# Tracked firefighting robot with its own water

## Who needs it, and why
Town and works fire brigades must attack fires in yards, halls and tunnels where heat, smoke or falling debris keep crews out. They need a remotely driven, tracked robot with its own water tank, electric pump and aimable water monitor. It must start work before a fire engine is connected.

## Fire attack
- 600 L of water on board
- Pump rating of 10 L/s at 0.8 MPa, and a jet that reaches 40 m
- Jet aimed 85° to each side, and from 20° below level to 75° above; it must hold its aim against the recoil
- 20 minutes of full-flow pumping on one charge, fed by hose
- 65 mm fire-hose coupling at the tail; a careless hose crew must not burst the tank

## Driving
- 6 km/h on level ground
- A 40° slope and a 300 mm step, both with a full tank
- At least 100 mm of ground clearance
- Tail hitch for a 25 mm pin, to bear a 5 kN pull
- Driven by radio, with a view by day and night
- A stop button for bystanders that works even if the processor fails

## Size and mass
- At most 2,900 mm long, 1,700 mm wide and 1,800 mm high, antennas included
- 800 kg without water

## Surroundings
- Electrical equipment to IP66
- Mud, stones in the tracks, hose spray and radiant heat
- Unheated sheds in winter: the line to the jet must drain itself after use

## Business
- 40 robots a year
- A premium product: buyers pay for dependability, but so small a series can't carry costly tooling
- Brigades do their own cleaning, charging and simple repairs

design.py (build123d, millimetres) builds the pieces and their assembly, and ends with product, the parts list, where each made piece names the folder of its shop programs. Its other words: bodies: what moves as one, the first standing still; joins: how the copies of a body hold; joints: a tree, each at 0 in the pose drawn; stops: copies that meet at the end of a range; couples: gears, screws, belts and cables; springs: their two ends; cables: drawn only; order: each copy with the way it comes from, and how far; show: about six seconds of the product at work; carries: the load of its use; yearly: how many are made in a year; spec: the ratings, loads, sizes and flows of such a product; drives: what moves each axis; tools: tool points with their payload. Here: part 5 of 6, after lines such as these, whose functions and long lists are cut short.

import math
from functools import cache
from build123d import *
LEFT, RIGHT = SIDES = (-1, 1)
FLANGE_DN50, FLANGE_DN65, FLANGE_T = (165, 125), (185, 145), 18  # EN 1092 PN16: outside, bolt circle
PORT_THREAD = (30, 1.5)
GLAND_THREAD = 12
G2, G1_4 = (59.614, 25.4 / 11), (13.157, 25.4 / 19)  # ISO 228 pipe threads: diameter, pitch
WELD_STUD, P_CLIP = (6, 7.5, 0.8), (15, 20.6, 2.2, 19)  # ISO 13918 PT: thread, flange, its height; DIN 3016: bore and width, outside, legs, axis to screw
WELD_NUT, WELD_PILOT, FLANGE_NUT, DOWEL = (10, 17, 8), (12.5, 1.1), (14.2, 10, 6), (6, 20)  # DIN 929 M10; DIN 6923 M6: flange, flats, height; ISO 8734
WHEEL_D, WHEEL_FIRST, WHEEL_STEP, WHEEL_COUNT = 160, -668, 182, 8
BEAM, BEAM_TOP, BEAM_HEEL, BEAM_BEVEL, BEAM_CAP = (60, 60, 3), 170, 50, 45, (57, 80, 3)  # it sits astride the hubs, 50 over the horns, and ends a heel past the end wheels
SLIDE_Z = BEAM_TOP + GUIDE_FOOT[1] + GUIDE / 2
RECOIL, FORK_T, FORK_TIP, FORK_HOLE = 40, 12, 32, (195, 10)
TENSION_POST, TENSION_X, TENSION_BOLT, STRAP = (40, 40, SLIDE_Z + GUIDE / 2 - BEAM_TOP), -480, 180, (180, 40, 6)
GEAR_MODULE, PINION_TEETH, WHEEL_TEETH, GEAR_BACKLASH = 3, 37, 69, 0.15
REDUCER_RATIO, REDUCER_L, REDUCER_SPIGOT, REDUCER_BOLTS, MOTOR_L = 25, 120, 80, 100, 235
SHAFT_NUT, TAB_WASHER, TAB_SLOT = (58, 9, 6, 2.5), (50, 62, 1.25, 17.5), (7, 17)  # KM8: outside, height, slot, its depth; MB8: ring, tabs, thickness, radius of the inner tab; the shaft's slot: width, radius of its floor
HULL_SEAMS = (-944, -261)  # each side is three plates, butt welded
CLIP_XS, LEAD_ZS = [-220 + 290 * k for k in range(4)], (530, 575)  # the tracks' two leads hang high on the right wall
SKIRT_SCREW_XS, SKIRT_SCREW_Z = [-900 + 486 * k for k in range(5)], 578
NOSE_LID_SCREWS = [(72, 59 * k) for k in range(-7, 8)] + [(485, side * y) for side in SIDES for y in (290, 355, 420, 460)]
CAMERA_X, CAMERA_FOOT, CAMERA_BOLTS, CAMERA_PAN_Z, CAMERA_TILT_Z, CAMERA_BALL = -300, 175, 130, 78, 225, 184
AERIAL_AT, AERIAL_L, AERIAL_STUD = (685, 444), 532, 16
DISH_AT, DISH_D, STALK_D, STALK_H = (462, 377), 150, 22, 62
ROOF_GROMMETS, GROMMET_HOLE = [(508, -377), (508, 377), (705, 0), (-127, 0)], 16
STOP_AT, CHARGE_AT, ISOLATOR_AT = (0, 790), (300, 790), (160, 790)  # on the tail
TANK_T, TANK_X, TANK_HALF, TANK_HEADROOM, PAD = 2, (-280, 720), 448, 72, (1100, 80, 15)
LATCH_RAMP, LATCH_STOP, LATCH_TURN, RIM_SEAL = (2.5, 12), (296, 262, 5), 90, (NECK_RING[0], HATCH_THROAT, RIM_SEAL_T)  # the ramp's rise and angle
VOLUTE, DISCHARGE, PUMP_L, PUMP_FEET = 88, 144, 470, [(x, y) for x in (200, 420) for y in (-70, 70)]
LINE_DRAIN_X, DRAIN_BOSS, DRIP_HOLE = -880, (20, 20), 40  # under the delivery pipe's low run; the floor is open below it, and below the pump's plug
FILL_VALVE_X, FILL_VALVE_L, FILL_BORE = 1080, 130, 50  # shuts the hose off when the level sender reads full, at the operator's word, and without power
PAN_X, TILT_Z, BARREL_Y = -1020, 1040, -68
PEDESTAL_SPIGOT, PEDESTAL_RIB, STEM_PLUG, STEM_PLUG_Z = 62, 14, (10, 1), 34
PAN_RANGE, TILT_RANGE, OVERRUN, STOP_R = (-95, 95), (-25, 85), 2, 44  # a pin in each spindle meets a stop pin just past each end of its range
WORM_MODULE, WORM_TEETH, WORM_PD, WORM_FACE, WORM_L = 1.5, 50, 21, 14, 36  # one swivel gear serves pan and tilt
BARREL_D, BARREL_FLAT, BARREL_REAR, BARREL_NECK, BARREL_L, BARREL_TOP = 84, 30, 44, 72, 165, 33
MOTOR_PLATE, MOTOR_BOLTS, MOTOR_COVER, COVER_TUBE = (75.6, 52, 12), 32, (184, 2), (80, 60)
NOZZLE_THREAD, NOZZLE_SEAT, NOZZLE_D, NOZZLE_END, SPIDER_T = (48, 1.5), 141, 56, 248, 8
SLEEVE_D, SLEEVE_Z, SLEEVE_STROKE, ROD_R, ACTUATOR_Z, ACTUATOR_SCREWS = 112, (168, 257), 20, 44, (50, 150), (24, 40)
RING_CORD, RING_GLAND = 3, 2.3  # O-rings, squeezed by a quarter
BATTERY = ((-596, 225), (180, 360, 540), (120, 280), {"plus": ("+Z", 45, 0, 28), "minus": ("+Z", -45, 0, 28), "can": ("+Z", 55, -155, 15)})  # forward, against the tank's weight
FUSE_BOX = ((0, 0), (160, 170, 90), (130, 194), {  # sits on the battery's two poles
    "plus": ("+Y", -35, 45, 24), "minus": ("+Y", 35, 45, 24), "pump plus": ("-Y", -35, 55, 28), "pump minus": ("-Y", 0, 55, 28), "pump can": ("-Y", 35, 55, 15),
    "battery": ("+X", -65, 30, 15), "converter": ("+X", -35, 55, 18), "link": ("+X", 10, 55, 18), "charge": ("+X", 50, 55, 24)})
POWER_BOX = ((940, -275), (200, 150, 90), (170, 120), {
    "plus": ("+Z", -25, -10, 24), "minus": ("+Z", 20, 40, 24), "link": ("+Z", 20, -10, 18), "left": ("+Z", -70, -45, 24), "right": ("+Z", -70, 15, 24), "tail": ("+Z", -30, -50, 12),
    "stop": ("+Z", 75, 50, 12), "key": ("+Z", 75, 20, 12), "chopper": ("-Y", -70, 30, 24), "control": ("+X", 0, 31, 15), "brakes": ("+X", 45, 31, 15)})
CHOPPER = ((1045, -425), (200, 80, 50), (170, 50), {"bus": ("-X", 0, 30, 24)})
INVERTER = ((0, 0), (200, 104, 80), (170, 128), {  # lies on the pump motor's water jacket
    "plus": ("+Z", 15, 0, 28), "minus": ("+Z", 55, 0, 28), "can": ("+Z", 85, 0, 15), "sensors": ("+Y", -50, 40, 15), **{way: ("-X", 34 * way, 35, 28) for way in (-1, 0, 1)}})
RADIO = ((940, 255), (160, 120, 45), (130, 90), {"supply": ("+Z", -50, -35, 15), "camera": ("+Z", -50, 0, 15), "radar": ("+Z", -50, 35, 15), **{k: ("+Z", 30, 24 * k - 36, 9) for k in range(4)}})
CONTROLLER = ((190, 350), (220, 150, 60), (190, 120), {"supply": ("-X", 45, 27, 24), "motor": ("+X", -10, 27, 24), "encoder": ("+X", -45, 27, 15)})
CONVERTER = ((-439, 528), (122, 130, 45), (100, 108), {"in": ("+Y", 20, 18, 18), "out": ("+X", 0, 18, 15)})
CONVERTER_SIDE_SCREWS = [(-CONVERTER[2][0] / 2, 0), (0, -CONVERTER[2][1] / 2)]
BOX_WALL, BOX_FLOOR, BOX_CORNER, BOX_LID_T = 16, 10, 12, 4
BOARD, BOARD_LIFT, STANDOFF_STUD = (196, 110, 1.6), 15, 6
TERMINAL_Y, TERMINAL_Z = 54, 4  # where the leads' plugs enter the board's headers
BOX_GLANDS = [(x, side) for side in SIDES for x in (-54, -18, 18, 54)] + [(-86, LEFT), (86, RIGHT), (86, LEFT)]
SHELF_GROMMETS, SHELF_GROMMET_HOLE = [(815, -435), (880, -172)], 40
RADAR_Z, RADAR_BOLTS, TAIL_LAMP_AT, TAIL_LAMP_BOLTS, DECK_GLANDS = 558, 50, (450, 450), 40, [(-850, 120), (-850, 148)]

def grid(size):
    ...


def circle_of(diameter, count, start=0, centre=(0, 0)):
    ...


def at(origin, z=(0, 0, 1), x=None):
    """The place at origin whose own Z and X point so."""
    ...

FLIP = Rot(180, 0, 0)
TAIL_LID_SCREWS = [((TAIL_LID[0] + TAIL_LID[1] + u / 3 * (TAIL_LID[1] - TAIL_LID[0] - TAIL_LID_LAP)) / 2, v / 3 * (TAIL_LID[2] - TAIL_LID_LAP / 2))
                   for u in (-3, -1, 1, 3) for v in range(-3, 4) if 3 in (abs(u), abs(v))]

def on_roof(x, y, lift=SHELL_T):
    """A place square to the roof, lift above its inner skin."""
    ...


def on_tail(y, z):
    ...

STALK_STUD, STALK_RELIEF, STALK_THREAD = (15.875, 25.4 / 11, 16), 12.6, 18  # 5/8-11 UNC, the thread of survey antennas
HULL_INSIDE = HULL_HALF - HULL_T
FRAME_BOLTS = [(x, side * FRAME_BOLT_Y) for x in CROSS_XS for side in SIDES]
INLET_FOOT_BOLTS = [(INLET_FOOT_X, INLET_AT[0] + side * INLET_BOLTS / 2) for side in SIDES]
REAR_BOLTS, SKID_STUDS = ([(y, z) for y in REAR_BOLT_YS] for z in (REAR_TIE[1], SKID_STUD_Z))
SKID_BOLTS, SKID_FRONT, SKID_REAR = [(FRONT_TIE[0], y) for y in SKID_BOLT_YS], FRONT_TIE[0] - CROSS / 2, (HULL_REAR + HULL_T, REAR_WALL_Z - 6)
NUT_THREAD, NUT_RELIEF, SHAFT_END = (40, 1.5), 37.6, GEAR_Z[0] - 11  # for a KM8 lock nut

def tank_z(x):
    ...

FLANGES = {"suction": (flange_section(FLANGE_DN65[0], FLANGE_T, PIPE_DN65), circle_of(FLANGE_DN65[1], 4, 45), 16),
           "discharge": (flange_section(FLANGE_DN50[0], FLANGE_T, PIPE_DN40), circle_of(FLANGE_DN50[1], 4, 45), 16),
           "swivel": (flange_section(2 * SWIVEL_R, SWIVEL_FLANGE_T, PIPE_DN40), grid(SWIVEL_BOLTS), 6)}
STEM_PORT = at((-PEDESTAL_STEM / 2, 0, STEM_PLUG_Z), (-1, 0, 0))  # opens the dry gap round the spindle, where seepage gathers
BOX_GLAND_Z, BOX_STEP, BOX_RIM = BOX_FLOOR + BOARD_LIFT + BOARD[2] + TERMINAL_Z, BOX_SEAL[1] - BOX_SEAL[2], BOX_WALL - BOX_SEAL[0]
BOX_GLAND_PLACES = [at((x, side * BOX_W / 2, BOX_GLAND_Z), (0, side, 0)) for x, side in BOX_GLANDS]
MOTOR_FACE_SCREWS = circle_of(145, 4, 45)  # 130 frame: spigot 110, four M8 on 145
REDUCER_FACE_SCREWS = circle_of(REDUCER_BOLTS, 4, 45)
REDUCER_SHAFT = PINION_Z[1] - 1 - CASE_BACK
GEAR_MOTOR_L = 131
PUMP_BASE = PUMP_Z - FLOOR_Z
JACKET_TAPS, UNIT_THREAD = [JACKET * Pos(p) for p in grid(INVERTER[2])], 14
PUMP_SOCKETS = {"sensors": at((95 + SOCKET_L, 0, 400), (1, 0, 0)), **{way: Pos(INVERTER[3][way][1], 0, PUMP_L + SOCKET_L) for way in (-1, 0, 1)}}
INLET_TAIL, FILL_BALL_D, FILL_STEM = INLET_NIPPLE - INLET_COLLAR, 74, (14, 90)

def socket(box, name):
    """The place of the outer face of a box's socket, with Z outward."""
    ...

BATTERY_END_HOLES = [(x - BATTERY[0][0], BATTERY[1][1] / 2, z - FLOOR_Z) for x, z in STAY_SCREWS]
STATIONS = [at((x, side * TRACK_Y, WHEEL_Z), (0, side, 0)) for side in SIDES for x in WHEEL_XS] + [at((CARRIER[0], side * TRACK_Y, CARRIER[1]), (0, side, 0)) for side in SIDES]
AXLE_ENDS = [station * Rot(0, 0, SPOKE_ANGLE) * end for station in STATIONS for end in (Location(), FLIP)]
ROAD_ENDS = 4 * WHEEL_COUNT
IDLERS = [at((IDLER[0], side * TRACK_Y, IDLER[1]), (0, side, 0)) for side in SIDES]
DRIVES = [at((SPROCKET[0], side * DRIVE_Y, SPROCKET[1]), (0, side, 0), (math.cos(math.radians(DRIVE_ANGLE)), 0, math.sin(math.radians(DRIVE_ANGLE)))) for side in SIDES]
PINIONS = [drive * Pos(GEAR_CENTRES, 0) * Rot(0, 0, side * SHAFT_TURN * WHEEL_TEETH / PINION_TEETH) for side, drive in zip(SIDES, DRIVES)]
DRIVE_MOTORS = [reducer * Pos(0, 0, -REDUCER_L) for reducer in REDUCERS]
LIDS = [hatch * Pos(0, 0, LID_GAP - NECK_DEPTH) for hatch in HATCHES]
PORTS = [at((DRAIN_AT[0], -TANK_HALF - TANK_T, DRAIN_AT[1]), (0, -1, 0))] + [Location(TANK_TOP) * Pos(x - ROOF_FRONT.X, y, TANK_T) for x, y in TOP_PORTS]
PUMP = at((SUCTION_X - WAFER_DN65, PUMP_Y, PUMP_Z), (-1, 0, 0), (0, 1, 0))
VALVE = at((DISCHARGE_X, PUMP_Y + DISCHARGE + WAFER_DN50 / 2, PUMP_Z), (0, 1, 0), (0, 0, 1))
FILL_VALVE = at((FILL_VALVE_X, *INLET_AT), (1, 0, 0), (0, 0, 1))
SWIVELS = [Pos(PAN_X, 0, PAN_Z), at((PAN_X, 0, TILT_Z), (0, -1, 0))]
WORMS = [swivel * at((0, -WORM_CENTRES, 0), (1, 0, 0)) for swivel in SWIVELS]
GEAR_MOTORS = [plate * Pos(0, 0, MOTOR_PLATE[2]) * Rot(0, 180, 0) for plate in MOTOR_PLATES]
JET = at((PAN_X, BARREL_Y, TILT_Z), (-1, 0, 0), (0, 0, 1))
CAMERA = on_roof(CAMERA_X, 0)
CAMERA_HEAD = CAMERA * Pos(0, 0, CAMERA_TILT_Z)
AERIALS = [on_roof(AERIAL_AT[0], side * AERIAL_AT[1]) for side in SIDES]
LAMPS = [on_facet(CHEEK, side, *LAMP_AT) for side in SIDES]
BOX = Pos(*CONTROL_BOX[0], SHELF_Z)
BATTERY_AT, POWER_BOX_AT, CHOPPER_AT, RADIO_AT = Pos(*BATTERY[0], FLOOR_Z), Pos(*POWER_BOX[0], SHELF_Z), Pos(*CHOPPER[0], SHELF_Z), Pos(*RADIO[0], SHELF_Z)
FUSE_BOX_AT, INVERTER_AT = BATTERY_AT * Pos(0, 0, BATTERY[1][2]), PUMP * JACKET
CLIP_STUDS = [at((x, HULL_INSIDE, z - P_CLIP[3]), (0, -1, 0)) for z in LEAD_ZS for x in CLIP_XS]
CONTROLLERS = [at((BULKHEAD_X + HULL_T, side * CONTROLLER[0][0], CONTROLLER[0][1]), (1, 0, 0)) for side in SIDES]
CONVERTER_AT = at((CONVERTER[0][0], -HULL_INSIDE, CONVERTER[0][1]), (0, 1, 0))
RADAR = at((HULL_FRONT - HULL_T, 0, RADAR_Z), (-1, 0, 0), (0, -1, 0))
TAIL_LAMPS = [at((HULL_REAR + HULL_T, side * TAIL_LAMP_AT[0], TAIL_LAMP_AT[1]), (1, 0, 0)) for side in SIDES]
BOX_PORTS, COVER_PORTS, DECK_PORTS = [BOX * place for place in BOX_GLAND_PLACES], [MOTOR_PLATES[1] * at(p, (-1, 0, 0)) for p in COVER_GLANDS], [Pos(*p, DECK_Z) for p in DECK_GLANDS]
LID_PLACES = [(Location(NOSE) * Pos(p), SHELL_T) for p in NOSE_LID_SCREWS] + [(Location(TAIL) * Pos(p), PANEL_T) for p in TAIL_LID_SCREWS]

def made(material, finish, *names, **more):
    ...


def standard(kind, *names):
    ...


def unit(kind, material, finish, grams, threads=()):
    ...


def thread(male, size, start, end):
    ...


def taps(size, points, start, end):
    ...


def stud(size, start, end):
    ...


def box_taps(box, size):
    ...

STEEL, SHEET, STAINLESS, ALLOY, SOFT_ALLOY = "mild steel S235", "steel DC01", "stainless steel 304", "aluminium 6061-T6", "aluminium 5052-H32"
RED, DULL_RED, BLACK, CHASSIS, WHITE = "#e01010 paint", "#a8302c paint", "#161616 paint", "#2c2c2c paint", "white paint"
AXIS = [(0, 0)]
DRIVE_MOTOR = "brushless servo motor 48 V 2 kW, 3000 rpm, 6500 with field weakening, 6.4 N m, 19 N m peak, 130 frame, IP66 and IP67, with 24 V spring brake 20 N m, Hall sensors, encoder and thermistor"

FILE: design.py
REDUCER = "planetary reducer 25:1, size 120, 330 N m, 590 N m peak, 8000 rpm, 32 shaft, 9 kN radial"
GEAR_MOTOR = "brushed DC motor with 51:1 gearhead and absolute multi-turn encoder (RS-485 with checksum, 5 V), 42 across, 24 V 2.8 A, 110 rpm, 2.7 N m, IP66 and IP67 with two sealed plugs"
ACTUATOR = "micro linear actuator 24 V, 300 N, 6 mm/s, stroke 20, IP66, with end switches"
PUMP_SET = "close-coupled centrifugal pump 10 L/s at 0.8 MPa, DN65 x DN50, with water-cooled 48 V motor of 13 kW continuous, cooled inverter pad, mechanical seal, check flap, drain plug and pressure sensor, electrics to IP66"
MOTOR_VALVE = "wafer butterfly valve DN50 PN16, EPDM liner, with 24 V 20 N m quarter-turn actuator, IP66"
BALL_VALVE = "ball valve G2 PN25, female, full bore, with 24 V 10 W 40 N m quarter-turn actuator that shuts it without power, IP66 and IP67"
PTZ = "vehicle camera on a two-axis servo motor head, 24 V 30 W, IP66, 30 m night vision"
TAPER, THIN = "taper roller bearing 32010, 50 x 80 x 20", "stainless ball bearing 61809-2RS, 45 x 58 x 7"
HUB_BEARING, IDLER_BEARING = "sealed ball bearing 6004-2RS, 20 x 42 x 12", "sealed ball bearing 6205-2RS, 25 x 52 x 15"
PENNY, SERRATED = "large or penny washer ISO7093 M10, 30 x 2.5, zinc steel", "serrated flange nut M6, class 8, zinc plated, DIN 6923"

PIECES = {
    **made(STEEL, CHASSIS, "Beam cap", "Crush tube", "Tie boss", "Hitch plate", "Carrier post", "Gusset", "Guide foot", "Guide", "Post strap", "Fork arm", "Slide", "Slide plate"),
    **made(STEEL, CHASSIS, "Tension post", threads=[thread(False, 20, *[(way * TENSION_POST[0] / 2, 0, SLIDE_Z - BEAM_TOP) for way in SIDES])]),
    **made("structural steel S355", CHASSIS, "Track beam", "Skid rail", "Hub tube", "Cross member", "Tie", "Hitch tie", "Front rail", "Rear rail", "Left drive plate", "Right drive plate", "Drive rib"),
    **made("structural steel S355", "steel", "Cone spacer"),
    **made("steel C45", "zinc steel", "Axle", "Idler axle", "Spring cup", "Spring thimble", "Pinion washer"),
    **made("steel C45", CHASSIS, "Idler", "Output housing"),
    **made("aluminium A356", CHASSIS, "Road wheel"),  # the foundry heat treats them to T6, which has no step of its own
    **made("acetal (POM)", "#e4e0b0 plastic", "Carrier roller"),
    **made("spring steel", "blackened steel", "Recoil spring"),  # of grade 54SiCr6, hardened and preset
    **made("alloy steel 42CrMo4", "zinc steel", "Sprocket shaft"),
    **made("alloy steel 42CrMo4", "steel", "Spur gear", "Pinion", "Worm"),
    **made("wear steel 450 HB", "#a01818 paint", "Sprocket"),
    **made(ALLOY, CHASSIS, "Gear case"),
    **made(ALLOY, "aluminium", "Pinion cap"),
    **made(STEEL, RED, "Belly", "Bow side", "Bay side", "Hull side", "Shelf", "Rear plate", "Battery stay", "Outrigger", "Deck bearer", "Deck post", "Roof doubler"),
    **made(SOFT_ALLOY, RED, "Tail lid"),
    **made(SOFT_ALLOY, CHASSIS, "Skid plate"),
    **made(SHEET, RED, "Roof", "Nose", "Left side", "Right side", "Left cheek", "Right cheek", "Wing", "Hip", "Tail wall", "Nose lid"),
    **made(SHEET, BLACK, "Recess liner", "Hatch rim"),
    **made(ALLOY, BLACK, "Deck", "Motor cover"),
    **made(SOFT_ALLOY, BLACK, "Side panel", "Nose panel", "Glacis panel", "Cover cap"),
    **made(ALLOY, WHITE, "Antenna stalk"),
    **made(STAINLESS, "stainless steel", "Tank body", "Tank front", "Tank back", "Tank top", "Cross baffle", "Rear baffle", "Long baffle", "Short baffle", "Strainer hood", "Hood wall", "Mouth plate", "Tank foot", "Pad sleeve", "Filler neck", "Neck ring", "Lid spigot",
           "Latch bar", "Latch stop", "Port boss", "Overflow pipe", "Inlet pipe", "Inlet foot", "Inlet nipple", "Outlet pipe", "Suction flange", "Discharge flange", "Swivel flange", "Delivery pipe"),
    **made(STAINLESS, "stainless steel", "Drain boss", threads=taps(G1_4, AXIS, 0, -DRAIN_BOSS[1])),
    **made(STAINLESS, "#d04848 paint", "Hatch lid", "Lid grip"),
    **made("rubber EPDM", "black rubber", "Tank pad"),
    **made("foam", "black foam", "Rim seal", "Nose gasket", "Tail gasket", "Box seal"),
    **made(ALLOY, DULL_RED, "Swivel housing", "Swivel cap", "Worm cap", "Motor plate"),
    **made(ALLOY, DULL_RED, "Pedestal", threads=[thread(False, STEM_PLUG, STEM_PORT.position, (STEM_PORT * Pos(0, 0, -8)).position)]),
    **made(ALLOY, DULL_RED, "Barrel", threads=taps(NOZZLE_THREAD, AXIS, NOZZLE_SEAT + SPIDER_T + 2.5, BARREL_L - RING_GLAND)),
    **made("aluminium A356", DULL_RED, "Swan neck"),
    **made(STAINLESS, DULL_RED, "Pan spindle", "Tilt spindle"),
    **made(STAINLESS, "stainless steel", "Nozzle tube", threads=stud(NOZZLE_THREAD, NOZZLE_SEAT + SPIDER_T + 3.5, BARREL_L - 3.5)),
    **made(STAINLESS, "stainless steel", "Spider", threads=taps(8, AXIS, 0, SPIDER_T)),
    **made(STAINLESS, "stainless steel", "Baffle", threads=stud(8, NOZZLE_SEAT - 4, NOZZLE_SEAT + SPIDER_T - 2)),
    **made(ALLOY, "black anodised aluminium", "Nozzle sleeve"),
    **made(ALLOY, "aluminium", "Control box", threads=[thread(False, (GLAND_THREAD, 1.5), place.position, (place * Pos(0, 0, -BOX_WALL)).position) for place in BOX_GLAND_PLACES]),
    **made(SOFT_ALLOY, "aluminium", "Box lid"),
    **made("FR4", "green plastic", "Control board"),

    **standard("ISO10642 M8x35", "Wheel screw"), **standard("ISO10642 M8x30", "Case screw"), **standard("ISO10642 M8x25", "Deck screw"), **standard("ISO10642 M10x25", "Pinion screw"),
    **standard("ISO4762 M16x300", "Cage screw"), **standard("ISO4762 M12x30", "Idler screw"), **standard("ISO4762 M12x35", "Sprocket screw"), **standard("ISO4762 M10x25", "Housing screw"), **standard("ISO4762 M10x30", "Reducer screw"),
    **standard("ISO4762 M8x30", "Drive motor screw"), **standard("ISO4762 M6x20", "Base screw"), **standard("ISO4762 M6x30", "Pedestal screw"), **standard("ISO4762 M6x35", "Swivel screw"), **standard("ISO4762 M5x16", "Pinion cap screw", "Spindle screw"),
    **standard("ISO4762 M5x50", "Sleeve screw"), **standard("ISO4762 M4x20", "Motor plate screw"), **standard("ISO4762 M4x12", "Worm cap screw", "Gear motor screw", "Actuator screw"),
    **standard("ISO7380 M3x6", "Board screw"), **standard("ISO7380 M4x6", "Panel screw", "Nose panel screw"), **standard("ISO7380 M4x8", "Collar screw"), **standard("ISO7380 M4x10", "Lid screw", "Cover screw", "Box lid screw"),
    **standard("ISO7380 M5x10", "Front screw", "Floor screw", "Tail lamp screw"), **standard("ISO7380 M6x16", "Skirt screw"), **standard("ISO7380 M6x12", "Camera screw", "Unit screw", "Controller screw", "Radar screw"),
    **standard("ISO7380 M8x16", "Stalk screw", "Battery screw"), **standard("ISO7380 M10x20", "Converter screw", "Skid screw"), **standard("ISO4026 M4x4", "Set screw"),
    **standard("ISO4017 M20x180", "Tension bolt"), **standard("ISO4017 M16x80", "Flange bolt"), **standard("ISO4017 M10x90", "Long tank bolt"), **standard("ISO4017 M10x65", "Frame bolt"),
    **standard("ISO4017 M10x40", "Tank bolt"), **standard("ISO4017 M10x25", "Rear bolt", "Inlet bolt"), **standard("ISO4017 M10x20", "Pump bolt"), **standard("ISO4032 M20", "Tension nut"), **standard("ISO4032 M4", "Lamp nut"), **standard("ISO7040 M10", "Lock nut"),
    **standard("CLINCH M5", "Liner nut"), **standard("CLINCH M4", "Lid nut"), **standard("STUD M4x12", "Lamp stud"), **standard("STUD M6x16", "Skid stud"),
    **standard("BEARING 6902", "Worm bearing inner", "Worm bearing outer"),
    **standard("ORING 45x3", "Spindle seal"), **standard("ORING 50x3", "Inlet ring"), **standard("ORING 40x3", "Outlet ring"), **standard("ORING 48x3", "Nozzle ring"), **standard("ORING 51x3", "Sleeve seal"),
    **standard("GLAND M12", "Gland"),

    "Track": unit("rubber track 230 x 72 x 66, flame-retardant, on steel cords and cores", "rubber", "#2a2a2a rubber", 75000),
    "Tube plug": unit("tube plug 50 x 50", "LDPE", "black plastic", 14),
    "Hitch pin": unit("ball-lock hitch pin 25, grip 70", "stainless steel", "stainless steel", 460),
    **{name: unit(PENNY, "mild steel", "zinc steel", 12) for name in ("Pump washer", "Large washer")},
    "Front washer": unit("heavy washer DIN 7349 M5, 15 x 2, zinc steel", "mild steel", "zinc steel", 2.4),
    **{name: unit(SERRATED, "steel", "zinc steel", 3.3, taps(6, AXIS, 0, FLANGE_NUT[2])) for name in ("Outrigger nut", "Skid nut", "Clip nut")},
    "Clip stud": unit("weld stud M6 x 12, ISO 13918 PT, steel 4.8, copper plated", "mild steel", "copper", 2.5, stud(6, WELD_STUD[2], 12)),
    "Hood stud": unit("weld stud M6 x 16, ISO 13918 PT, stainless A2", STAINLESS, "stainless steel", 3.2, stud(6, WELD_STUD[2], 16)),
    "Wing nut": unit("wing nut M6, German form, span 33, stainless A4", "stainless steel 316", "stainless steel", 8, taps(6, AXIS, 0, 8)),
    "Lead clip": unit("rubber-lined clip DIN 3016 for a lead of 15, with long legs: hole 6.4 at 19 from the axis", "mild steel", "black rubber", 13),
    "Outlet elbow": unit("butt-weld elbow 90 degrees, 76.1 x 2, radius 95, EN 10253", STAINLESS, "stainless steel", 550),
    "Weld nut": unit("hexagon weld nut M10, DIN 929", "mild steel", RED, 10, taps(10, AXIS, 0, WELD_NUT[2])),
    "Stem plug": unit("screw plug DIN 910 M10 x 1", "stainless steel", DULL_RED, 12, stud(STEM_PLUG, 0, -8)),
    "Axle bearing inner": unit(HUB_BEARING, "bearing steel 100Cr6", "ground steel", 26),
    "Axle bearing outer": unit(HUB_BEARING, "bearing steel 100Cr6", "ground steel", 43),
    "Idler bearing inner": unit(IDLER_BEARING, "bearing steel 100Cr6", "ground steel", 48),
    "Idler bearing outer": unit(IDLER_BEARING, "bearing steel 100Cr6", "ground steel", 80),
    "Axle wear ring": unit("hardened inner ring LR 20 x 25 x 12.5", "bearing steel 100Cr6", "ground steel", 16),
    "Idler wear ring": unit("hardened inner ring LR 25 x 30 x 12.5", "bearing steel 100Cr6", "ground steel", 20),
    "Hub seal": unit("rotary shaft seal 25 x 42 x 7, type AS, nbr", "rubber NBR", "black rubber", 9),
    "Idler seal": unit("rotary shaft seal 30 x 52 x 7, type AS, nbr", "rubber NBR", "black rubber", 14),
    "Lid seal": unit("EPDM lip seal ring 302 x 320 x 6.5 for tank lids, self-adhesive", "rubber EPDM", "black rubber", 28),
    "Worm wheel": unit("throated worm wheel, module 1.5, 50 teeth, for a single-start right-hand worm of 21, 55 N m, bore 45 with keyway", "aluminium bronze", "bronze", 340),
    "Standoff": unit("brass spacer M3 x 15, with a stud of 6", "brass", "brass", 3.3, stud(3, -0.75, -STANDOFF_STUD) + taps(3, AXIS, BOARD_LIFT, BOARD_LIFT - STANDOFF_STUD)),
    "Shaft bearing cup": unit(TAPER, "bearing steel 100Cr6", "ground steel", 120),
    "Shaft bearing cone": unit(TAPER, "bearing steel 100Cr6", "ground steel", 250),
    "Swivel bearing inner": unit(THIN, "stainless steel 420", "stainless steel", 19),
    "Swivel bearing outer": unit(THIN, "stainless steel 420", "stainless steel", 21),
    "Shaft seal": unit("rotary shaft seal 60 x 80 x 8, type AS, nbr", "rubber NBR", "black rubber", 28),
    "Shaft nut": unit("bearing lock nut KM8, M40 x 1.5", "steel", "steel", 85, taps(NUT_THREAD, AXIS, 0, SHAFT_NUT[1])),
    "Tab washer": unit("tab washer MB8, DIN 5406, 40 x 62 x 1.25", "steel DC01", "steel", 12),
    "Shaft key": unit("parallel key DIN 6885 A 12 x 8 x 32", "alloy steel 42CrMo4", "steel", 22),
    "Pinion key": unit("parallel key DIN 6885 A 10 x 8 x 45", "alloy steel 42CrMo4", "steel", 27),
    "Stop pin": unit("hardened dowel pin 6 m6 x 20, martensitic stainless steel C1, ISO 8734", "stainless steel 420", "stainless steel", 4.4),
    "Spindle key": unit("parallel key DIN 6885 A 6 x 6 x 20", "stainless steel 316", "stainless steel", 5),
    "Circlip": {**unit("two-turn spiral retaining ring without lugs, for a shaft of 45, groove 42.5 x 1.85, 50 outside, 1.7 thick", "stainless spring steel 301", "stainless steel", 7), "flexible": True},
    "Pedestal bush": unit("wrapped bush 50 x 55 x 20, PTFE-lined", "bronze", "bronze", 60),
    "Drive motor": unit(DRIVE_MOTOR, "aluminium", BLACK, 11400),
    "Drive motor rotor": unit(DRIVE_MOTOR, "steel", "steel", 610),
    "Reducer": unit(REDUCER, "steel", CHASSIS, 6100, taps(10, REDUCER_FACE_SCREWS, 0, -20) + taps(8, MOTOR_FACE_SCREWS, -REDUCER_L, 20 - REDUCER_L)),
    "Reducer input": unit(REDUCER, "steel", "steel", 450),
    "Reducer output": unit(REDUCER, "steel", "steel", 900, taps(10, AXIS, REDUCER_SHAFT, REDUCER_SHAFT - 22)),
    "Gear motor": unit(GEAR_MOTOR, "steel and zinc", "grey zinc steel", 700, taps(4, circle_of(MOTOR_BOLTS, 4), 0, -8)),
    "Gear motor shaft": unit(GEAR_MOTOR, "steel C45", "steel", 12),
    "Sleeve actuator": unit(ACTUATOR, "aluminium", DULL_RED, 110),
    "Actuator rod": unit(ACTUATOR, "stainless steel", "stainless steel", 35, taps(5, AXIS, SLEEVE_Z[0], SLEEVE_Z[0] - 14)),
    "Pump": unit(PUMP_SET, "aluminium", "dark grey paint", 40000, taps(16, FLANGES["suction"][1], 0, FLANGE_T) + [thread(False, 16, (DISCHARGE, y, VOLUTE + z), (DISCHARGE - FLANGE_T, y, VOLUTE + z)) for y, z in FLANGES["discharge"][1]]
                 + [thread(False, 10, (x, PUMP_BASE, z), (x, PUMP_BASE - 20, z)) for z, x in PUMP_FEET] + [thread(False, 6, place.position, (place * Pos(0, 0, -UNIT_THREAD)).position) for place in JACKET_TAPS]),
    "Impeller": unit(PUMP_SET, "stainless steel", "stainless steel", 2000),
    "Hand valve": unit("wafer butterfly valve DN65 PN16, EPDM liner, with lever", "aluminium", "blue paint", 1800),
    "Discharge valve": unit(MOTOR_VALVE, "aluminium", "blue paint", 2900),
    "Valve disc": unit(MOTOR_VALVE, "stainless steel", "stainless steel", 180),
    "Drain plug": unit("screw plug DIN 910 M30 x 1.5 with seal", "stainless steel", "stainless steel", 140, stud(PORT_THREAD, 0, -16)),
    "Level sender": unit("ultrasonic level sender 24 V 0.5 W, IP66, two-wire 4 to 20 mA, M30 x 1.5", "PBT-GF30", "black plastic", 150, stud(PORT_THREAD, 0, -16)),
    "Vent valve": unit("tank vent valve M30 x 1.5", "stainless steel", "stainless steel", 180, stud(PORT_THREAD, 0, -16)),
    "Drain valve": unit("automatic drain valve G1/4, 16 bar, opens under 0.3 bar", "stainless steel", "stainless steel", 50, stud(G1_4, 0, -11)),
    "Fill valve": unit(BALL_VALVE, "brass", "blue paint", 2400, [thread(False, G2, (0, 0, way * FILL_VALVE_L / 2), (0, 0, way * (FILL_VALVE_L / 2 - INLET_TAIL - 2))) for way in SIDES]),
    "Fill ball": unit(BALL_VALVE, "brass", "chrome", 400),
    "Inlet coupling": unit("fire coupling 65 mm, male G2, with check valve and blank cap", "aluminium", "aluminium", 1200, stud(G2, 0, -INLET_TAIL)),
    "Camera base": unit(PTZ, "aluminium", WHITE, 1900, taps(6, grid((CAMERA_BOLTS, CAMERA_BOLTS)), 0, 14)),
    "Camera yoke": unit(PTZ, "aluminium", WHITE, 1700),
    "Camera head": unit(PTZ, "aluminium", WHITE, 1900),
    "Camera window": unit(PTZ, "glass", "#8c8c8c plastic", 8),
    "Rod antenna": unit("glass-fibre rod antenna, IP66, N type, on an M16 bulkhead stud", "glass fibre", "black plastic", 280, stud((AERIAL_STUD, 1.5), 0, -16)),
    "Antenna nut": unit("lock nut M16 x 1.5", "brass", "nickel", 8, taps((AERIAL_STUD, 1.5), AXIS, 0, 5)),
    "Satellite antenna": unit("GNSS survey antenna 150 mm, 5/8-11, TNC, IP66", "ASA", "white plastic", 380, taps(STALK_STUD[:2], AXIS, 0, STALK_STUD[2] + 2)),
    "Roof grommet": unit("split rubber grommet 16 x 4 x 2", "rubber", "black rubber", 1.5),
    "Roof plug": unit("blind rubber grommet 16 x 2", "rubber", "black rubber", 1.5),
    "Hull plug": unit("blind rubber grommet 25 x 3", "rubber", "#3a3a40 rubber", 5),
    "Shelf grommet": unit("rubber grommet 40 x 32 x 3", "rubber", "black rubber", 5),
    "Work lamp": unit("LED work lamp 24 V 40 W, IP66 and IP67", "aluminium", "#38262a plastic", 380),
    "Tail lamp": unit("LED tail lamp 24 V 2 W, IP66 and IP67", "PC", "#b01010 plastic", 50, taps(5, [(way * TAIL_LAMP_BOLTS / 2, 0) for way in SIDES], 0, 10)),
    "Radar": unit("obstacle radar with driving camera, 24 V 6 W, IP66 and IP67", "aluminium", CHASSIS, 650, taps(6, [(side * RADAR_BOLTS / 2, 0) for side in SIDES], 0, 14)),
    "Stop button": unit("emergency stop button 22 mm, 40 mm head, twist release, 2 NC, 24 V 6 A, IP66 and IP67 front and rear", "PA6", "red plastic", 56, stud((22, 1.5), 0, -14)),
    "Key switch": unit("key switch 22 mm, 1 NO, 60 V DC 1 A, IP66 and IP67 front and rear", "PA6", "black plastic", 60, stud((22, 1.5), 0, -14)),
    "Charge socket": unit("charging socket 58.8 V 40 A with cap, IP66 and IP67", "PA6", "black plastic", 110, stud((36, 1.5), 0, -14)),
    "Switch nut": unit("panel nut M22 x 1.5", "PA6", "grey plastic", 4, taps((22, 1.5), AXIS, 0, 6)),
    "Socket nut": unit("panel nut M36 x 1.5", "PA6", "grey plastic", 7, taps((36, 1.5), AXIS, 0, 6)),
    "Gland nut": unit("lock nut M12 x 1.5", "brass", "nickel", 2, taps((GLAND_THREAD, 1.5), AXIS, 0, 3)),
    "Battery": unit("lithium polymer battery 14S 51.8 V 135 Ah, 450 A, 675 A for 30 s, IP66 and IP67, with protection board, thermistors and lifting eyes", "aluminium", "dark grey paint", 50000,
                    box_taps(BATTERY, 8) + [thread(False, 8, (x, y, z), (x, y - 18, z)) for x, y, z in BATTERY_END_HOLES] + taps(6, grid(FUSE_BOX[2]), BATTERY[1][2], BATTERY[1][2] - UNIT_THREAD)),
    "Fuse box": unit("battery disconnect unit 80 V 700 A, IP66 and IP67: main fuse 600 A, isolator, contactor with precharge and 24 V coil, key relay 30 A with precharge, branch fuses", "aluminium", "grey paint", 3200),
    "Power box": unit("power distribution unit 80 V 300 A, IP66 and IP67: two branch fuses 100 A, two-channel safety relay 24 V with instant contacts and contacts delayed by 1 s", "aluminium", "grey paint", 2000, box_taps(POWER_BOX, 6)),
    "Brake chopper": unit("brake chopper for a 48 V bus, clamps at 62 V, with resistor 0.4 ohm, 5 kJ, IP66 and IP67", "aluminium", "aluminium", 1200, box_taps(CHOPPER, 6)),
    "Pump inverter": unit("motor controller 48 V (80 V at most), 350 A continuous on a water-cooled plate, CAN, enable input, IP66 and IP67", "aluminium", "aluminium", 3200),
    "Traction controller": unit("servo drive 48 V (80 V at most) 50 A, 150 A peak, CAN, with quick-stop input, brake output and safe torque off, IP66 and IP67", "aluminium", "aluminium", 1900, box_taps(CONTROLLER, 6)),
    "Converter": unit("DC converter 48 V to 24 V 20 A, IP66 and IP67", "aluminium", "aluminium", 1000, box_taps(CONVERTER, 10) + taps(10, [(u, -v) for u, v in CONVERTER_SIDE_SCREWS], 0, 22)),
    "Radio": unit("radio, video, 4G and GNSS unit 24 V 15 W, CAN, IP66 and IP67", "aluminium", "black anodised aluminium", 750, box_taps(RADIO, 5)),
}


def each(name, *numbers):
    return [f"{name}-{k}" for k in numbers]


def share(k, **counts):
    """The copies that belong to the k-th of several like places, given how many of each piece a place has."""
    return [f"{name.replace('_', ' ')}-{k * count + j + 1}" for name, count in counts.items() for j in range(count)]


def one(*names):
    return [f"{name}-1" for name in names]


def every(name, count):
    return each(name, *range(1, count + 1))


def spot(place, *offset):
    return [round(c, 3) for c in (place * Pos(*(offset or (0, 0, 0)))).position]


def way_of(place, local=(0, 0, 1)):
    return [round(c, 6) for c in Plane(place).from_local_coords(local) - place.position]


def hinge(name, on, place, axis=None, **more):
    return {"name": name, "type": "hinge", "on": on, "moves": name, "at": spot(place), "axis": axis or way_of(place), **more}


HANDS = ("left", "right")
GLANDS = every("Gland", len(BOX_PORTS + COVER_PORTS + DECK_PORTS))
ON_BOX, ON_COVER, ON_DECK = GLANDS[:len(BOX_PORTS)], GLANDS[len(BOX_PORTS):-len(DECK_PORTS)], GLANDS[-len(DECK_PORTS):]
FORWARD = [0, -1, 0]  # wheels that turn about this run toward the nose
AXLES = [f"{hand} axle {k + 1}" for hand in HANDS for k in range(WHEEL_COUNT)] + [f"{hand} carrier" for hand in HANDS]
AXLE_WHEELS = every("Road wheel", ROAD_ENDS) + every("Carrier roller", 4)

AXLE_SIDES = [0] * WHEEL_COUNT + [1] * WHEEL_COUNT + [0, 1]
SWIVEL_FIXED = dict(Swivel_housing=1, Swivel_cap=1, Swivel_screw=4, Swivel_bearing_outer=2, Spindle_seal=1, Inlet_ring=1, Worm_bearing_outer=2, Worm_cap=1, Worm_cap_screw=4, Motor_plate=1, Motor_plate_screw=4, Gear_motor=1, Gear_motor_screw=3)
SWIVEL_TURNING = dict(Worm_wheel=1, Spindle_key=1, Circlip=1, Swivel_bearing_inner=2, Outlet_ring=1, Spindle_screw=4, Stop_pin=1)

BODIES = {
    "hull": one("Belly"),
    **{name: share(k, Axle=1, Wheel_screw=2, Axle_bearing_inner=2, Axle_wear_ring=2) + AXLE_WHEELS[2 * k:2 * k + 2] for k, name in enumerate(AXLES)},
    **{f"{hand} {body}": share(k, **counts) for k, hand in enumerate(HANDS) for body, counts in {
        "fork": dict(Slide=1, Slide_plate=1, Fork_arm=2, Idler_axle=1, Idler_bearing_inner=2, Idler_wear_ring=2, Idler_screw=2, Spring_thimble=1),
        "idler": dict(Idler=1, Idler_bearing_outer=2, Idler_seal=2),
        "track": dict(Sprocket_shaft=1, Sprocket=1, Sprocket_screw=4, Shaft_key=2, Spur_gear=1, Tab_washer=1, Shaft_nut=1, Shaft_bearing_cone=2, Cone_spacer=1),
        "pinion": dict(Pinion=1, Pinion_key=1, Pinion_washer=1, Pinion_screw=1, Reducer_output=1),
        "rotor": dict(Drive_motor_rotor=1, Reducer_input=1),
        "hatch": dict(Hatch_lid=1, Lid_seal=1, Lid_grip=1, Lid_spigot=1, Latch_bar=1)}.items()},
    "pan": one("Pan spindle", "Swan neck", "Motor cover", "Cover cap") + each("Stop pin", 5, 6) + share(0, **SWIVEL_TURNING) + share(1, **SWIVEL_FIXED) + every("Cover screw", 2) + ON_COVER + every("Gland nut", len(ON_COVER)),
    "tilt": one("Tilt spindle", "Barrel", "Spider", "Nozzle ring", "Nozzle tube", "Baffle", "Sleeve seal", "Sleeve actuator") + share(1, **SWIVEL_TURNING) + every("Actuator screw", 2),
    **{f"{name} worm": share(k, Worm=1, Worm_bearing_inner=2, Set_screw=1, Gear_motor_shaft=1) for k, name in enumerate(("pan", "tilt"))},
    "sleeve": one("Nozzle sleeve", "Actuator rod", "Sleeve screw"),
    "camera pan": one("Camera yoke"),
    "camera tilt": one("Camera head") + every("Camera window", 2),
    "pump": one("Impeller"),
    "valve": one("Valve disc"),
    "fill valve": one("Fill ball"),
}

JOINTS = [
    *[joint for k, hand in enumerate(HANDS) for joint in (
        hinge(f"{hand} track", "hull", DRIVES[k], FORWARD), hinge(f"{hand} pinion", "hull", PINIONS[k], FORWARD), hinge(f"{hand} rotor", "hull", DRIVE_MOTORS[k], FORWARD),
        {"name": f"{hand} fork", "type": "slide", "on": "hull", "moves": f"{hand} fork", "at": spot(IDLERS[k]), "axis": [1, 0, 0], "range": [0, RECOIL]},
        hinge(f"{hand} idler", f"{hand} fork", IDLERS[k], FORWARD),
        hinge(f"{hand} hatch", "hull", LIDS[k], range=[0, LATCH_TURN], holds_by=share(k, Lid_seal=1, Neck_ring=1)))],
    *[hinge(name, "hull", station, FORWARD) for name, station in zip(AXLES, STATIONS)],
    # Panned aside, the jet's way down ends above the nose: the controller keeps it over TILT_FLOOR
    hinge("pan", "hull", SWIVELS[0], range=list(PAN_RANGE)), hinge("pan worm", "hull", WORMS[0]),
    hinge("tilt", "pan", SWIVELS[1], [0, 1, 0], range=list(TILT_RANGE)), hinge("tilt worm", "pan", WORMS[1]),
    {"name": "sleeve", "type": "slide", "on": "tilt", "moves": "sleeve", "at": spot(JET, 0, 0, SLEEVE_Z[0]), "axis": way_of(JET), "range": [0, SLEEVE_STROKE]},
    hinge("camera pan", "hull", CAMERA, range=[-175, 175]), hinge("camera tilt", "camera pan", CAMERA_HEAD, [0, 1, 0], range=[-5, 105]),
    hinge("pump", "hull", PUMP), hinge("valve", "hull", VALVE, [0, 0, 1], range=[0, 90]), hinge("fill valve", "hull", FILL_VALVE, [0, 0, 1], range=[0, 90]),
]

STOPS = [{"joint": f"{hand} fork", "at": travel, "between": pair} for k, hand in enumerate(HANDS) for travel, pair in ((0, share(k, Spring_thimble=1, Cage_screw=1)), (RECOIL, share(k, Fork_arm=2, Guide=1)[1:]))]
STOPS += [{"joint": "sleeve", "at": travel, "between": one("Actuator rod", "Sleeve actuator")} for travel in (0, SLEEVE_STROKE)]
STOPS += [{"joint": f"{hand} hatch", "at": turn, "between": share(k, Latch_bar=1, Latch_stop=1)} for k, hand in enumerate(HANDS) for turn in (0, LATCH_TURN)]

COUPLES = [
    *[couple for k, hand in enumerate(HANDS) for couple in (
        {"follows": f"{hand} pinion", "drive": f"{hand} track", "ratio": -WHEEL_TEETH / PINION_TEETH, "between": share(k, Pinion=1, Spur_gear=1)},
        {"follows": f"{hand} rotor", "drive": f"{hand} pinion", "ratio": REDUCER_RATIO, "between": share(k, Reducer_input=1, Reducer_output=1), "unit": True},
        {"follows": f"{hand} idler", "drive": f"{hand} track", "between": share(k, Idler=1, Sprocket=1), "belt": f"Track-{k + 1}"})],
    *[{"follows": name, "drive": f"{HANDS[k]} track", "between": [wheel, f"Sprocket-{k + 1}"], "belt": f"Track-{k + 1}"} for name, wheel, k in zip(AXLES, AXLE_WHEELS[::2], AXLE_SIDES)],
    *[{"follows": f"{name} worm", "drive": name, "ratio": way * WORM_TEETH, "between": share(k, Worm=1, Worm_wheel=1)} for k, (name, way) in enumerate((("pan", -1), ("tilt", 1)))],
]

DRIVE_LIST = [
    # 46.6:1 at 92%: full torque to 0.93 m/s, 2 m/s at most. With a full tank the rated torque holds 13 degrees, and the peak climbs 45
    *[{"joint": f"{hand} track", "by": share(k, Drive_motor=1, Drive_motor_rotor=1), "rated": 274, "peak": 815, "speed": 835, "brake": True} for k, hand in enumerate(HANDS)],
    *[{"joint": name, "by": share(k, Gear_motor=1, Gear_motor_shaft=1), "rated": 50, "peak": 62, "speed": 13} for k, name in enumerate(("pan", "tilt"))],  # the worms lock themselves
    {"joint": "sleeve", "by": one("Sleeve actuator", "Actuator rod"), "rated": 300, "peak": 400, "speed": 6},
    {"joint": "camera pan", "by": one("Camera base", "Camera yoke"), "rated": 1.5, "peak": 3, "speed": 45},
    {"joint": "camera tilt", "by": one("Camera yoke", "Camera head"), "rated": 1, "peak": 2, "speed": 30},
    {"joint": "pump", "by": one("Pump", "Impeller"), "rated": 23, "peak": 26, "speed": 33000},
    {"joint": "valve", "by": one("Discharge valve", "Valve disc"), "rated": 20, "peak": 25, "speed": 20},
    {"joint": "fill valve", "by": one("Fill valve", "Fill ball"), "rated": 40, "peak": 40, "speed": 9},
]


def joined(how, firsts, seconds):
    """Each of the first copies to one of the second, which share them out evenly."""
    return [[copy, seconds[k * len(seconds) // len(firsts)], how] for k, copy in enumerate(firsts)]


def welded(*pairs):
    return [join for firsts, seconds in pairs for join in joined("weld", firsts, seconds)]


BEAMS, CROSSES, DRIVE_PLATES, HULL_SIDES, NECKS = every("Track beam", 2), every("Cross member", 4), one("Left drive plate", "Right drive plate"), every("Hull side", 2), every("Filler neck", 2)
SHELL_SIDES, CHEEKS, WINGS, HIPS, TANK_ENDS = one("Left side", "Right side"), one("Left cheek", "Right cheek"), every("Wing", 2), every("Hip", 2), one("Tank front", "Tank back")
BOW_SIDES, BAY_SIDES, SKID_RAILS = every("Bow side", 2), every("Bay side", 2), every("Skid rail", 2)
BOSSES, BAFFLES = every("Tie boss", len(SKID_BOLTS + REAR_BOLTS)), one("Cross baffle", "Rear baffle", "Long baffle", "Short baffle")
JOINS = welded(
    # Frame and forks. The hub tubes' seats are bored once the frame is welded. The welds of crush tubes and bosses are dressed flush
    (every("Hub tube", 2 * WHEEL_COUNT), BEAMS), (CROSSES * 2, BEAMS), (share(WHEEL_COUNT, Hub_tube=2), every("Carrier post", 2)), (every("Carrier post", 2), CROSSES[1:2]), (every("Gusset", 4), every("Carrier post", 2)),
    (every("Gusset", 4), BEAMS), (every("Guide foot", 2), BEAMS), (every("Guide", 2), every("Guide foot", 2)), (every("Tension post", 2), BEAMS), (DRIVE_PLATES, CROSSES[3:]), (one("Tie", "Hitch tie") * 2, DRIVE_PLATES),
    (every("Crush tube", 10), CROSSES + one("Tie")), (every("Hitch plate", 2), one("Hitch tie")), (every("Slide plate", 2), every("Slide", 2)), (every("Fork arm", 4), every("Slide", 2)),
    (every("Beam cap", 4), BEAMS), (every("Post strap", 2), every("Guide", 2)), (every("Post strap", 2), every("Tension post", 2)), (BOSSES, one("Tie") * len(SKID_BOLTS) + one("Hitch tie") * len(REAR_BOLTS)),
    (every("Front rail", 2) * 2, CROSSES[2:]), (every("Rear rail", 2) * 2, CROSSES[3:] + one("Tie")), (every("Rear rail", 2), DRIVE_PLATES),
    (SKID_RAILS, BEAMS), (every("Hub tube", 2 * WHEEL_COUNT), SKID_RAILS), (every("Drive rib", 2), DRIVE_PLATES),
    # Hull
    (BOW_SIDES + BAY_SIDES + HULL_SIDES + one("Shelf") + every("Deck bearer", 2) + every("Deck post", 2), one("Belly")), (HULL_SIDES * 2, one("Shelf", "Rear plate")), (one("Shelf"), one("Rear plate")), (BOW_SIDES, BAY_SIDES), (BAY_SIDES, HULL_SIDES),
    (every("Outrigger", 10), [plates[k] for k in range(2) for plates in [BAY_SIDES if x < HULL_SEAMS[1] else HULL_SIDES for x in SKIRT_SCREW_XS]]), (every("Clip stud", len(CLIP_STUDS)), HULL_SIDES[1:]),
    (every("Deck bearer", 2), every("Deck post", 2)), (one("Battery stay"), BAY_SIDES[1:]), (every("Weld nut", 10), one("Belly") * len(FRAME_BOLTS) + one("Shelf") * len(INLET_FOOT_BOLTS)),
    # Shell
    (one("Nose", "Tail wall") + SHELL_SIDES + HIPS + every("Hatch rim", 2) + every("Roof doubler", 2), one("Roof")), (WINGS + CHEEKS + one("Recess liner"), one("Nose")), (WINGS, SHELL_SIDES), (WINGS, CHEEKS), (CHEEKS, SHELL_SIDES), (HIPS, SHELL_SIDES),
    (HIPS + SHELL_SIDES, one("Tail wall")),
    # Tank, lids and pipes
    (TANK_ENDS + BAFFLES + one("Tank top", "Hood wall", "Port boss", "Overflow pipe"), one("Tank body")), (TANK_ENDS + BAFFLES + NECKS + each("Port boss", 2, 3), one("Tank top")),
    (one("Long baffle", "Overflow pipe"), one("Cross baffle")), (one("Hood wall", "Outlet elbow"), one("Outlet pipe")), (one("Mouth plate"), one("Outlet elbow")), (every("Hood stud", 2), one("Hood wall")),
    (one("Short baffle") * 2, one("Rear baffle", "Tank back")),
    (one("Long baffle", "Outlet pipe"), one("Tank front")), (every("Tank foot", 2), TANK_ENDS), (every("Neck ring", 2), NECKS), (every("Latch stop", 2), every("Neck ring", 2)),
    (one("Tank back", "Inlet nipple", "Inlet foot"), one("Inlet pipe")), (one("Suction flange"), one("Outlet pipe")), (one("Discharge flange", "Swivel flange", "Drain boss"), one("Delivery pipe")), (one("Cover cap"), one("Motor cover")),
    (every("Lid spigot", 2), every("Hatch lid", 2)), (every("Lid grip", 2), every("Hatch lid", 2)), (every("Latch bar", 2), every("Lid spigot", 2)),
) + [join for firsts, seconds in (
    (every("Axle bearing inner", len(AXLE_ENDS)), every("Axle", len(STATIONS))), (every("Axle bearing outer", len(AXLE_ENDS)), every("Hub tube", len(STATIONS))),
    (every("Idler bearing outer", 4), every("Idler", 2)), (every("Shaft bearing cup", 4), every("Output housing", 2)), (every("Shaft seal", 2), every("Output housing", 2)), (one("Pedestal bush"), one("Pedestal")),
    (every("Axle wear ring", len(AXLE_ENDS)), every("Axle", len(STATIONS))), (every("Hub seal", len(AXLE_ENDS)), every("Hub tube", len(STATIONS))), (every("Idler seal", 4), every("Idler", 2)),
    (every("Stop pin", 6), one("Pan spindle", "Tilt spindle") + one("Pedestal") * 2 + each("Swivel housing", 2, 2)),
    (every("Spindle seal", 2), every("Swivel cap", 2)),  # an O-ring that lies in its groove
    (every("Tube plug", 8), CROSSES * 2), (every("Skid stud", 4), one("Rear plate")), (every("Liner nut", 6), one("Recess liner")),
    (every("Lid nut", len(LID_PLACES)), one("Nose") * len(NOSE_LID_SCREWS) + one("Roof") * len(TAIL_LID_SCREWS)), (every("Lamp stud", 4), CHEEKS),
) for join in joined("press", firsts, seconds)] + joined("glue", one("Nose gasket", "Tail gasket", "Glacis panel", "Box seal") + every("Lid seal", 2) + every("Rim seal", 2),
                                                           one("Nose lid", "Tail lid", "Belly", "Control box") + every("Hatch lid", 2) + every("Neck ring", 2)) + [
    ["Hitch pin-1", "Hitch plate-2", "rests"]]  # two balls under the lower plate lock the pin
JOINS += [join for firsts, seconds in (  # thread locker, on what turns and shakes
    (every("Wheel screw", len(AXLE_ENDS)), every("Axle", len(STATIONS))), (every("Idler screw", 4), every("Idler axle", 2)), (every("Sprocket screw", 8), every("Sprocket shaft", 2)),
    (every("Pinion screw", 2), every("Reducer output", 2)), (every("Set screw", 2), every("Worm", 2)), (one("Baffle", "Sleeve screw"), one("Spider", "Actuator rod")),
    (every("Frame bolt", 8), every("Weld nut", 8)), (every("Rear bolt", 4), BOSSES[len(SKID_BOLTS):]), (every("Cage screw", 2), every("Spring cup", 2)),
) for join in joined("glue", firsts, seconds)]


def out_of(place, run):
    """A cable's end on a socket, and its first corner on the socket's axis."""
    return [spot(place), spot(place, 0, 0, run)]


def into(place, run):
    return out_of(place, run)[::-1]


def cable(d, *corners, finish="black rubber"):
    """Runs straight from corner to corner, and takes each with a radius of more than three diameters. A name among the corners changes the body that carries them."""
    body, points = "hull", []
    for corner in corners:
        if isinstance(corner, str):
            body = corner
        else:
            points.append((body, Vector(corner)))
    ways = [(b - a).normalized() for (_, a), (_, b) in zip(points, points[1:])]
    through = [(*points[0], ways[0])]
    for (body, point), before, after in zip(points[1:], ways, ways[1:]):
        cut = max(3.2 * d * math.tan(math.radians(before.get_angle(after)) / 2), d)
        through += [(body, point - before * cut, before), (body, point + after * cut, after)]
    through.append((*points[-1], ways[-1]))
    return {"d": d, "finish": finish, "through": [[body, [round(c, 1) for c in point], [round(c, 3) for c in way]] for body, point, way in through]}


def power(name):
    return POWER_BOX_AT * socket(POWER_BOX, name)


def fused(name):
    return FUSE_BOX_AT * socket(FUSE_BOX, name)


def inverter(name):
    return INVERTER_AT * socket(INVERTER, name)


def radio(name):
    return RADIO_AT * socket(RADIO, name)


def from_board(k, run):
    """From a plug on the board, out through the k-th gland."""
    x, side = BOX_GLANDS[k]
    return [spot(BOX, x, side * TERMINAL_Y, BOX_GLAND_Z), spot(BOX_PORTS[k], 0, 0, run)]


def over_tank(x, y, lift=18):
    return x, y, tank_z(x) + TANK_T + lift


def forward(start, lane, z):
    """From the shelf up the tank's back, along its top between the hatches, and down its front to the height z."""
    return [*start, (RISERS[1], *start[-1][1:]), over_tank(RISERS[1], lane), over_tank(RISERS[0], lane), (RISERS[0], lane, z)]


def along_wall(name, level, riser, z):
    """From the fuse box down to the clips on the right wall, through them, and up behind the tank to the height z."""
    start, y = spot(fused(name)), HULL_INSIDE - WELD_STUD[2] - P_CLIP[1] / 2
    return [start, (start[0], y, start[2]), (start[0], y, level), (riser, y, level), (riser, y, z)]


def to_inverter(name, run):
    """From the fuse box across the front bay, and down."""
    start, end = out_of(fused(f"pump {name}"), run), spot(inverter(name))
    return [*start, (*end[:2], start[0][2]), end]


def to_aerial(k, y, *corners):
    """A coaxial lead from the radio, up to the rear edge of the tank."""
    return [*out_of(radio(k), 250), over_tank(770, y), *corners]


RISERS, MAINS = (TANK_X[0] - 20, TANK_X[1] + 11), "orange rubber"
TERMINALS = [motor * at((-93, 0, -140), (-1, 0, 0), (0, 0, 1)) for motor in DRIVE_MOTORS]
MOTOR_PLUGS, ENCODER_PLUGS = ([motor * Pos(x, 0, -GEAR_MOTOR_L - 4.5) * FLIP for motor in GEAR_MOTORS] for x in (8, -8))
LAMP_BACKS = [lamp * Pos(0, 0, -42) * FLIP for lamp in LAMPS]
PANEL_BACKS = [on_tail(*p) * Pos(0, 0, -22) * FLIP for p in (STOP_AT, ISOLATOR_AT, CHARGE_AT)]
DISH_LEADS = [into(on_roof(*p) * Pos(0, 0, STALK_H + 24.6) * FLIP, 140) for p in ROOF_GROMMETS[:2]]

# Rails
#   51.8 V, 400 A, 577 A with the pump and both tracks at their peak: battery (450 A, 675 A for 30 s) -> main fuse, isolator, precharge and contactor in the fuse box on its poles.
#       Each lead that leaves that box has its fuse there, and all are dead with the isolator open
#   51.8 V, 300 A without a break, fuse 350 A: contactor -> pump inverter (2 x 95 mm2) -> pump motor (3 x 95 mm2, 254 A). The inverter's 450 W go into the motor's water jacket;
#       encoder, thermistor and pressure sensor come back on a cable of their own
#   51.8 V, 90 A, 270 A peak, fuse 200 A: contactor -> power box (2 x 50 mm2, in lined clips)
#   51.8 V, 45 A, 135 A peak, fuse 100 A, each side: power box -> traction controller (2 x 10 mm2, with CAN, 24 V, quick stop and safe torque off) -> motor (3 x 10 mm2, with the brake's pair);
#       encoder, Hall sensors and thermistor come back on a cable of their own
#   62 V, 155 A for under a second: power box -> brake chopper (2 x 10 mm2)
#   58.8 V, 40 A, fuse 50 A: tail socket -> fuse box, ahead of the contactor (2 x 10 mm2)
#   51.8 V, 0.1 A, fuse 2 A: key switch -> power box -> link cable (with CAN, the contactor's coil and the inverter's enable) -> coil of the key relay in the fuse box
#   51.8 V, 9 A, fuse 15 A: key relay and its precharge, ahead of the contactor -> converter -> 24 V, 16.3 A with everything on (2 x 2.5 mm2) -> control board J4 (30 A), fused there with 20 A
# Control board: every branch has a fuse of its own, and the logic rides through one that blows
#   Behind the stop relay K1: J1 pan motor, from bridge U4, 3.6 A peak, and J2 tilt motor, from U5, and sleeve actuator, from U6, 1 A (10 A together);
#       J3 discharge valve, from Q1, and J10 fill valve, from Q5 (2 A); J5 camera (3 A)
#   Ahead of it: J11 both track brakes, 1.25 A each, and the controllers' logic, 0.5 A (5 A); J5 radio, with CAN (3 A); J6 work lamps, from Q2 (5 A);
#       J7 level sender, a current loop, and J8 tail lamps, from Q4 (2 A); J8 safety relay and contactor coil, from Q3 (2 A), with CAN
#   CAN from U7 leaves by J5 and J8, with a TVS array at each (D13, D14)
#   J9 pan and tilt encoders, 5 V (0.2 A): RS-485 from U8, on a screened pair of their own. The processor reads both bridges' current and fault lines too,
#       and stops an axis at a bad checksum, at a stall, and when it doesn't move as it is driven
#   The radio hands the camera its supply, feeds the radar, takes their video, and has the four antennas
# Stop, category 1: the button's two contacts drop the safety relay in the power box. At once it drops K1 (pan, tilt, sleeve, valves, camera head) and the pump inverter's enable,
#   and has the tracks brake into the battery, from 2 m/s in half a second. After 1 s it cuts the contactor, the controllers' torque and the brakes' 24 V, and the springs close them.
#   The processor has no part in this. If the battery is lost at speed, the chopper takes the motors' back EMF (1.6 kJ) and holds the bus at 62 V
# Cable ties hold the thin runs to one another and to adhesive mounts on the tank, and aren't drawn
CABLES = [
    # From the fuse box
    cable(15, *along_wall("plus", LEAD_ZS[0], 770, 700), (770, spot(power("plus"))[1], 700), *into(power("plus"), 117), finish=MAINS),
    cable(15, *along_wall("minus", LEAD_ZS[1], 750, 725), (750, -100, 725), *into(power("minus"), 142), finish=MAINS),
    cable(5, *out_of(BATTERY_AT * socket(BATTERY, "can"), 35), (-470, 110, 818), *into(fused("battery"), 30)),
    cable(8, *forward(out_of(power("link"), 170), -50, 850), (-360, -50, 850), *into(fused("link"), 110)),
    cable(11, *forward([*out_of(PANEL_BACKS[2], 60), (1020, 325, 745)], 62, spot(fused("charge"))[2] + 30), *into(fused("charge"), 150), finish=MAINS),
    cable(8, *out_of(fused("converter"), 77), (-419, -200, 818), *into(CONVERTER_AT * socket(CONVERTER, "in"), 110)),
    cable(7, *forward(from_board(3, 80), -38, CONVERTER[0][1]), *into(CONVERTER_AT * socket(CONVERTER, "out"), 30)),
    # Pump
    *[cable(d, *to_inverter(name, 70), finish=finish) for d, name, finish in ((18, "plus", MAINS), (18, "minus", MAINS), (5, "can", "black rubber"))],
    *[cable(18, *out_of(inverter(way), 170), *into(PUMP * PUMP_SOCKETS[way], 62), finish=MAINS) for way in (-1, 0, 1)],
    cable(6, *out_of(inverter("sensors"), 70), *into(PUMP * PUMP_SOCKETS["sensors"], 27)),
    # Tracks
    cable(11, spot(power("chopper")), *into(CHOPPER_AT * socket(CHOPPER, "bus"), 55), finish=MAINS),
    cable(13, *out_of(power("left"), 90), (*SHELF_GROMMETS[0], 673), (*SHELF_GROMMETS[0], 395), *into(CONTROLLERS[0] * socket(CONTROLLER, "supply"), 40), finish=MAINS),
    cable(13, *out_of(power("right"), 90), (*SHELF_GROMMETS[1], 673), (*SHELF_GROMMETS[1], 395), (880, -60, 395), *into(CONTROLLERS[1] * socket(CONTROLLER, "supply"), 45), finish=MAINS),
    *[cable(d, *out_of(controller * socket(CONTROLLER, name), run), (900, spot(controller * socket(CONTROLLER, name), 0, 0, run)[1], z), *into(terminal * Pos(-side * shift, 0), 70), finish=finish)
      for side, controller, terminal in zip(SIDES, CONTROLLERS, TERMINALS) for d, name, run, z, shift, finish in ((12, "motor", 45, 320, 12, MAINS), (6, "encoder", 25, 280, -18, "black rubber"))],
    # Tail
    cable(7, *from_board(7, 75), (1130, *spot(BOX_PORTS[7], 0, 0, 75)[1:]), *into(power("control"), 70)),
    cable(6, *from_board(10, 60), (1095, *spot(BOX_PORTS[10], 0, 0, 60)[1:]), *into(power("brakes"), 35)),
    *[cable(d, *out_of(back, run), *into(power(name), rise)) for d, back, run, name, rise in zip((5, 5), PANEL_BACKS, (35, 65), ("stop", "key"), (180, 207))],
    cable(4, *out_of(power("tail"), 60), (824, -443, 643), (824, -443, 445), (1000, -443, 445), *into(TAIL_LAMPS[0] * FLIP, 35)),
    cable(3, *out_of(TAIL_LAMPS[0] * FLIP * Pos(2, 0), 20), *into(TAIL_LAMPS[1] * FLIP, 20)),
    # Monitor and valves
    cable(6, *forward(from_board(0, 50), -9, 490), (-770, -56, 490), *into(MOTOR_PLUGS[0], 45)),
    cable(6, *forward(from_board(1, 60), -19, 440), (-720, 10, 440), *into(DECK_PORTS[0] * FLIP, 162)[:1], spot(DECK_PORTS[0], 0, 0, 90), (-790, 120, 692), (-775, -10, 630), (-810, -110, 630), (-890, -70, 640),
          "pan", spot(COVER_PORTS[0], 0, 0, 260), spot(COVER_PORTS[0], 0, 0, -33), *into(MOTOR_PLUGS[1], 3)[1:]),
    cable(4, "pan", spot(MOTOR_PLUGS[1], 0, -4, 0), spot(COVER_PORTS[1], 0, 0, -33), spot(COVER_PORTS[1], 0, 0, 45), (-830, -90, TILT_Z - 134), (-860, -75, TILT_Z + 10), (-900, -70, TILT_Z + 85), "tilt", *into(JET * Pos(ROD_R + 5, 0, ACTUATOR_Z[0]) * FLIP, 70)),
    cable(5, *forward(from_board(8, 40), 0, 520), (-770, -36, 520), *into(ENCODER_PLUGS[0] * Pos(0, 3), 30)),
    cable(5, *out_of(ENCODER_PLUGS[0] * Pos(0, -3), 30), (-790, 60, 540), *into(DECK_PORTS[1] * FLIP, 62)[:1], spot(DECK_PORTS[1], 0, 0, 90), (-780, 148, 692), (-765, -10, 630), (-803, -122, 630), (-902, -76, 640),
          "pan", spot(COVER_PORTS[2], 0, 0, 260), spot(COVER_PORTS[2], 0, 0, -33), *into(ENCODER_PLUGS[1], 3)[1:]),
    cable(6, *forward(from_board(2, 70), -28, 510), *into(VALVE * at((150, 0, 45)), 60)),
    cable(6, *from_board(9, 45), (*spot(BOX_PORTS[9], 0, 0, 45)[:2], 630), *into(FILL_VALVE * at((111, 47.5, 0), (0, 1, 0)), 50)),
    # Lamps and sensors
    cable(6, *forward(from_board(5, 52), 9, 700), (-600, -390, 635), *into(LAMP_BACKS[0] * Pos(-12, 0), 60)),
    cable(5, *out_of(LAMP_BACKS[0] * Pos(12, 0), 90), (-712, -300, 690), (-712, 300, 690), *into(LAMP_BACKS[1], 90)),
    cable(5, *forward(from_board(6, 62), 19, 0)[:-2], over_tank(660, 19), over_tank(600, 19, 40), *into(PORTS[1] * at((25, 0, 32), (1, 0, 0)), 50)),
    cable(6, *from_board(4, 42), (*spot(BOX_PORTS[4], 0, 0, 42)[:2], 580), *into(radio("supply"), 42)),
    cable(6, *forward(out_of(radio("camera"), 70), 29, 0)[:-2], over_tank(-200, 29), *into(CAMERA * FLIP, 45)),
    cable(5, *forward(out_of(radio("radar"), 50), 39, 415), (-720, 19, 415), (-1090, 90, 440), (-1125, 60, 510), *into(RADAR * FLIP, 50)),
    *[cable(4, *to_aerial(k, y, *lead), finish="white rubber") for k, (_, y), lead in zip((1, 2), ROOF_GROMMETS, DISH_LEADS)],
    *[cable(5, *to_aerial(k, side * (AERIAL_AT[1] - 20), *into(aerial * Pos(0, 0, -16) * FLIP, 35))) for k, side, aerial in zip((0, 3), SIDES, AERIALS)],
]


ABOVE, BELOW, FRONT, REAR = [0, 0, 1], [0, 0, -1], [-1, 0, 0], [1, 0, 0]
OUTSIDE = [[0, side, 0] for side in SIDES]


def put(copies, way=None, travel=60, **more):
    return {"put": list(copies), **({"from": list(way), "travel": travel} if way else {}), **more}


def in_turn(copies, ways, travel=60):
    """One step for each way that these copies come from; the ways are shared out evenly among them."""
    steps = {}
    for k, copy in enumerate(copies):
        way = ways[k * len(ways) // len(copies)]
        steps.setdefault(tuple(way_of(way) if isinstance(way, Location) else way), []).extend([copy] if isinstance(copy, str) else copy)
    return [put(group, way, travel) for way, group in steps.items()]


def rings(name, *numbers):
    return [[f"{name} bearing inner-{k}", f"{name} bearing outer-{k}"] for k in numbers]


def group(name, *steps):
    return {"group": name, "steps": list(steps)}


def against(way):
    return [-c for c in way]


def moves(place, *legs):
    return [[round(c, 3) for c in way_of(place, leg)] for leg in legs]
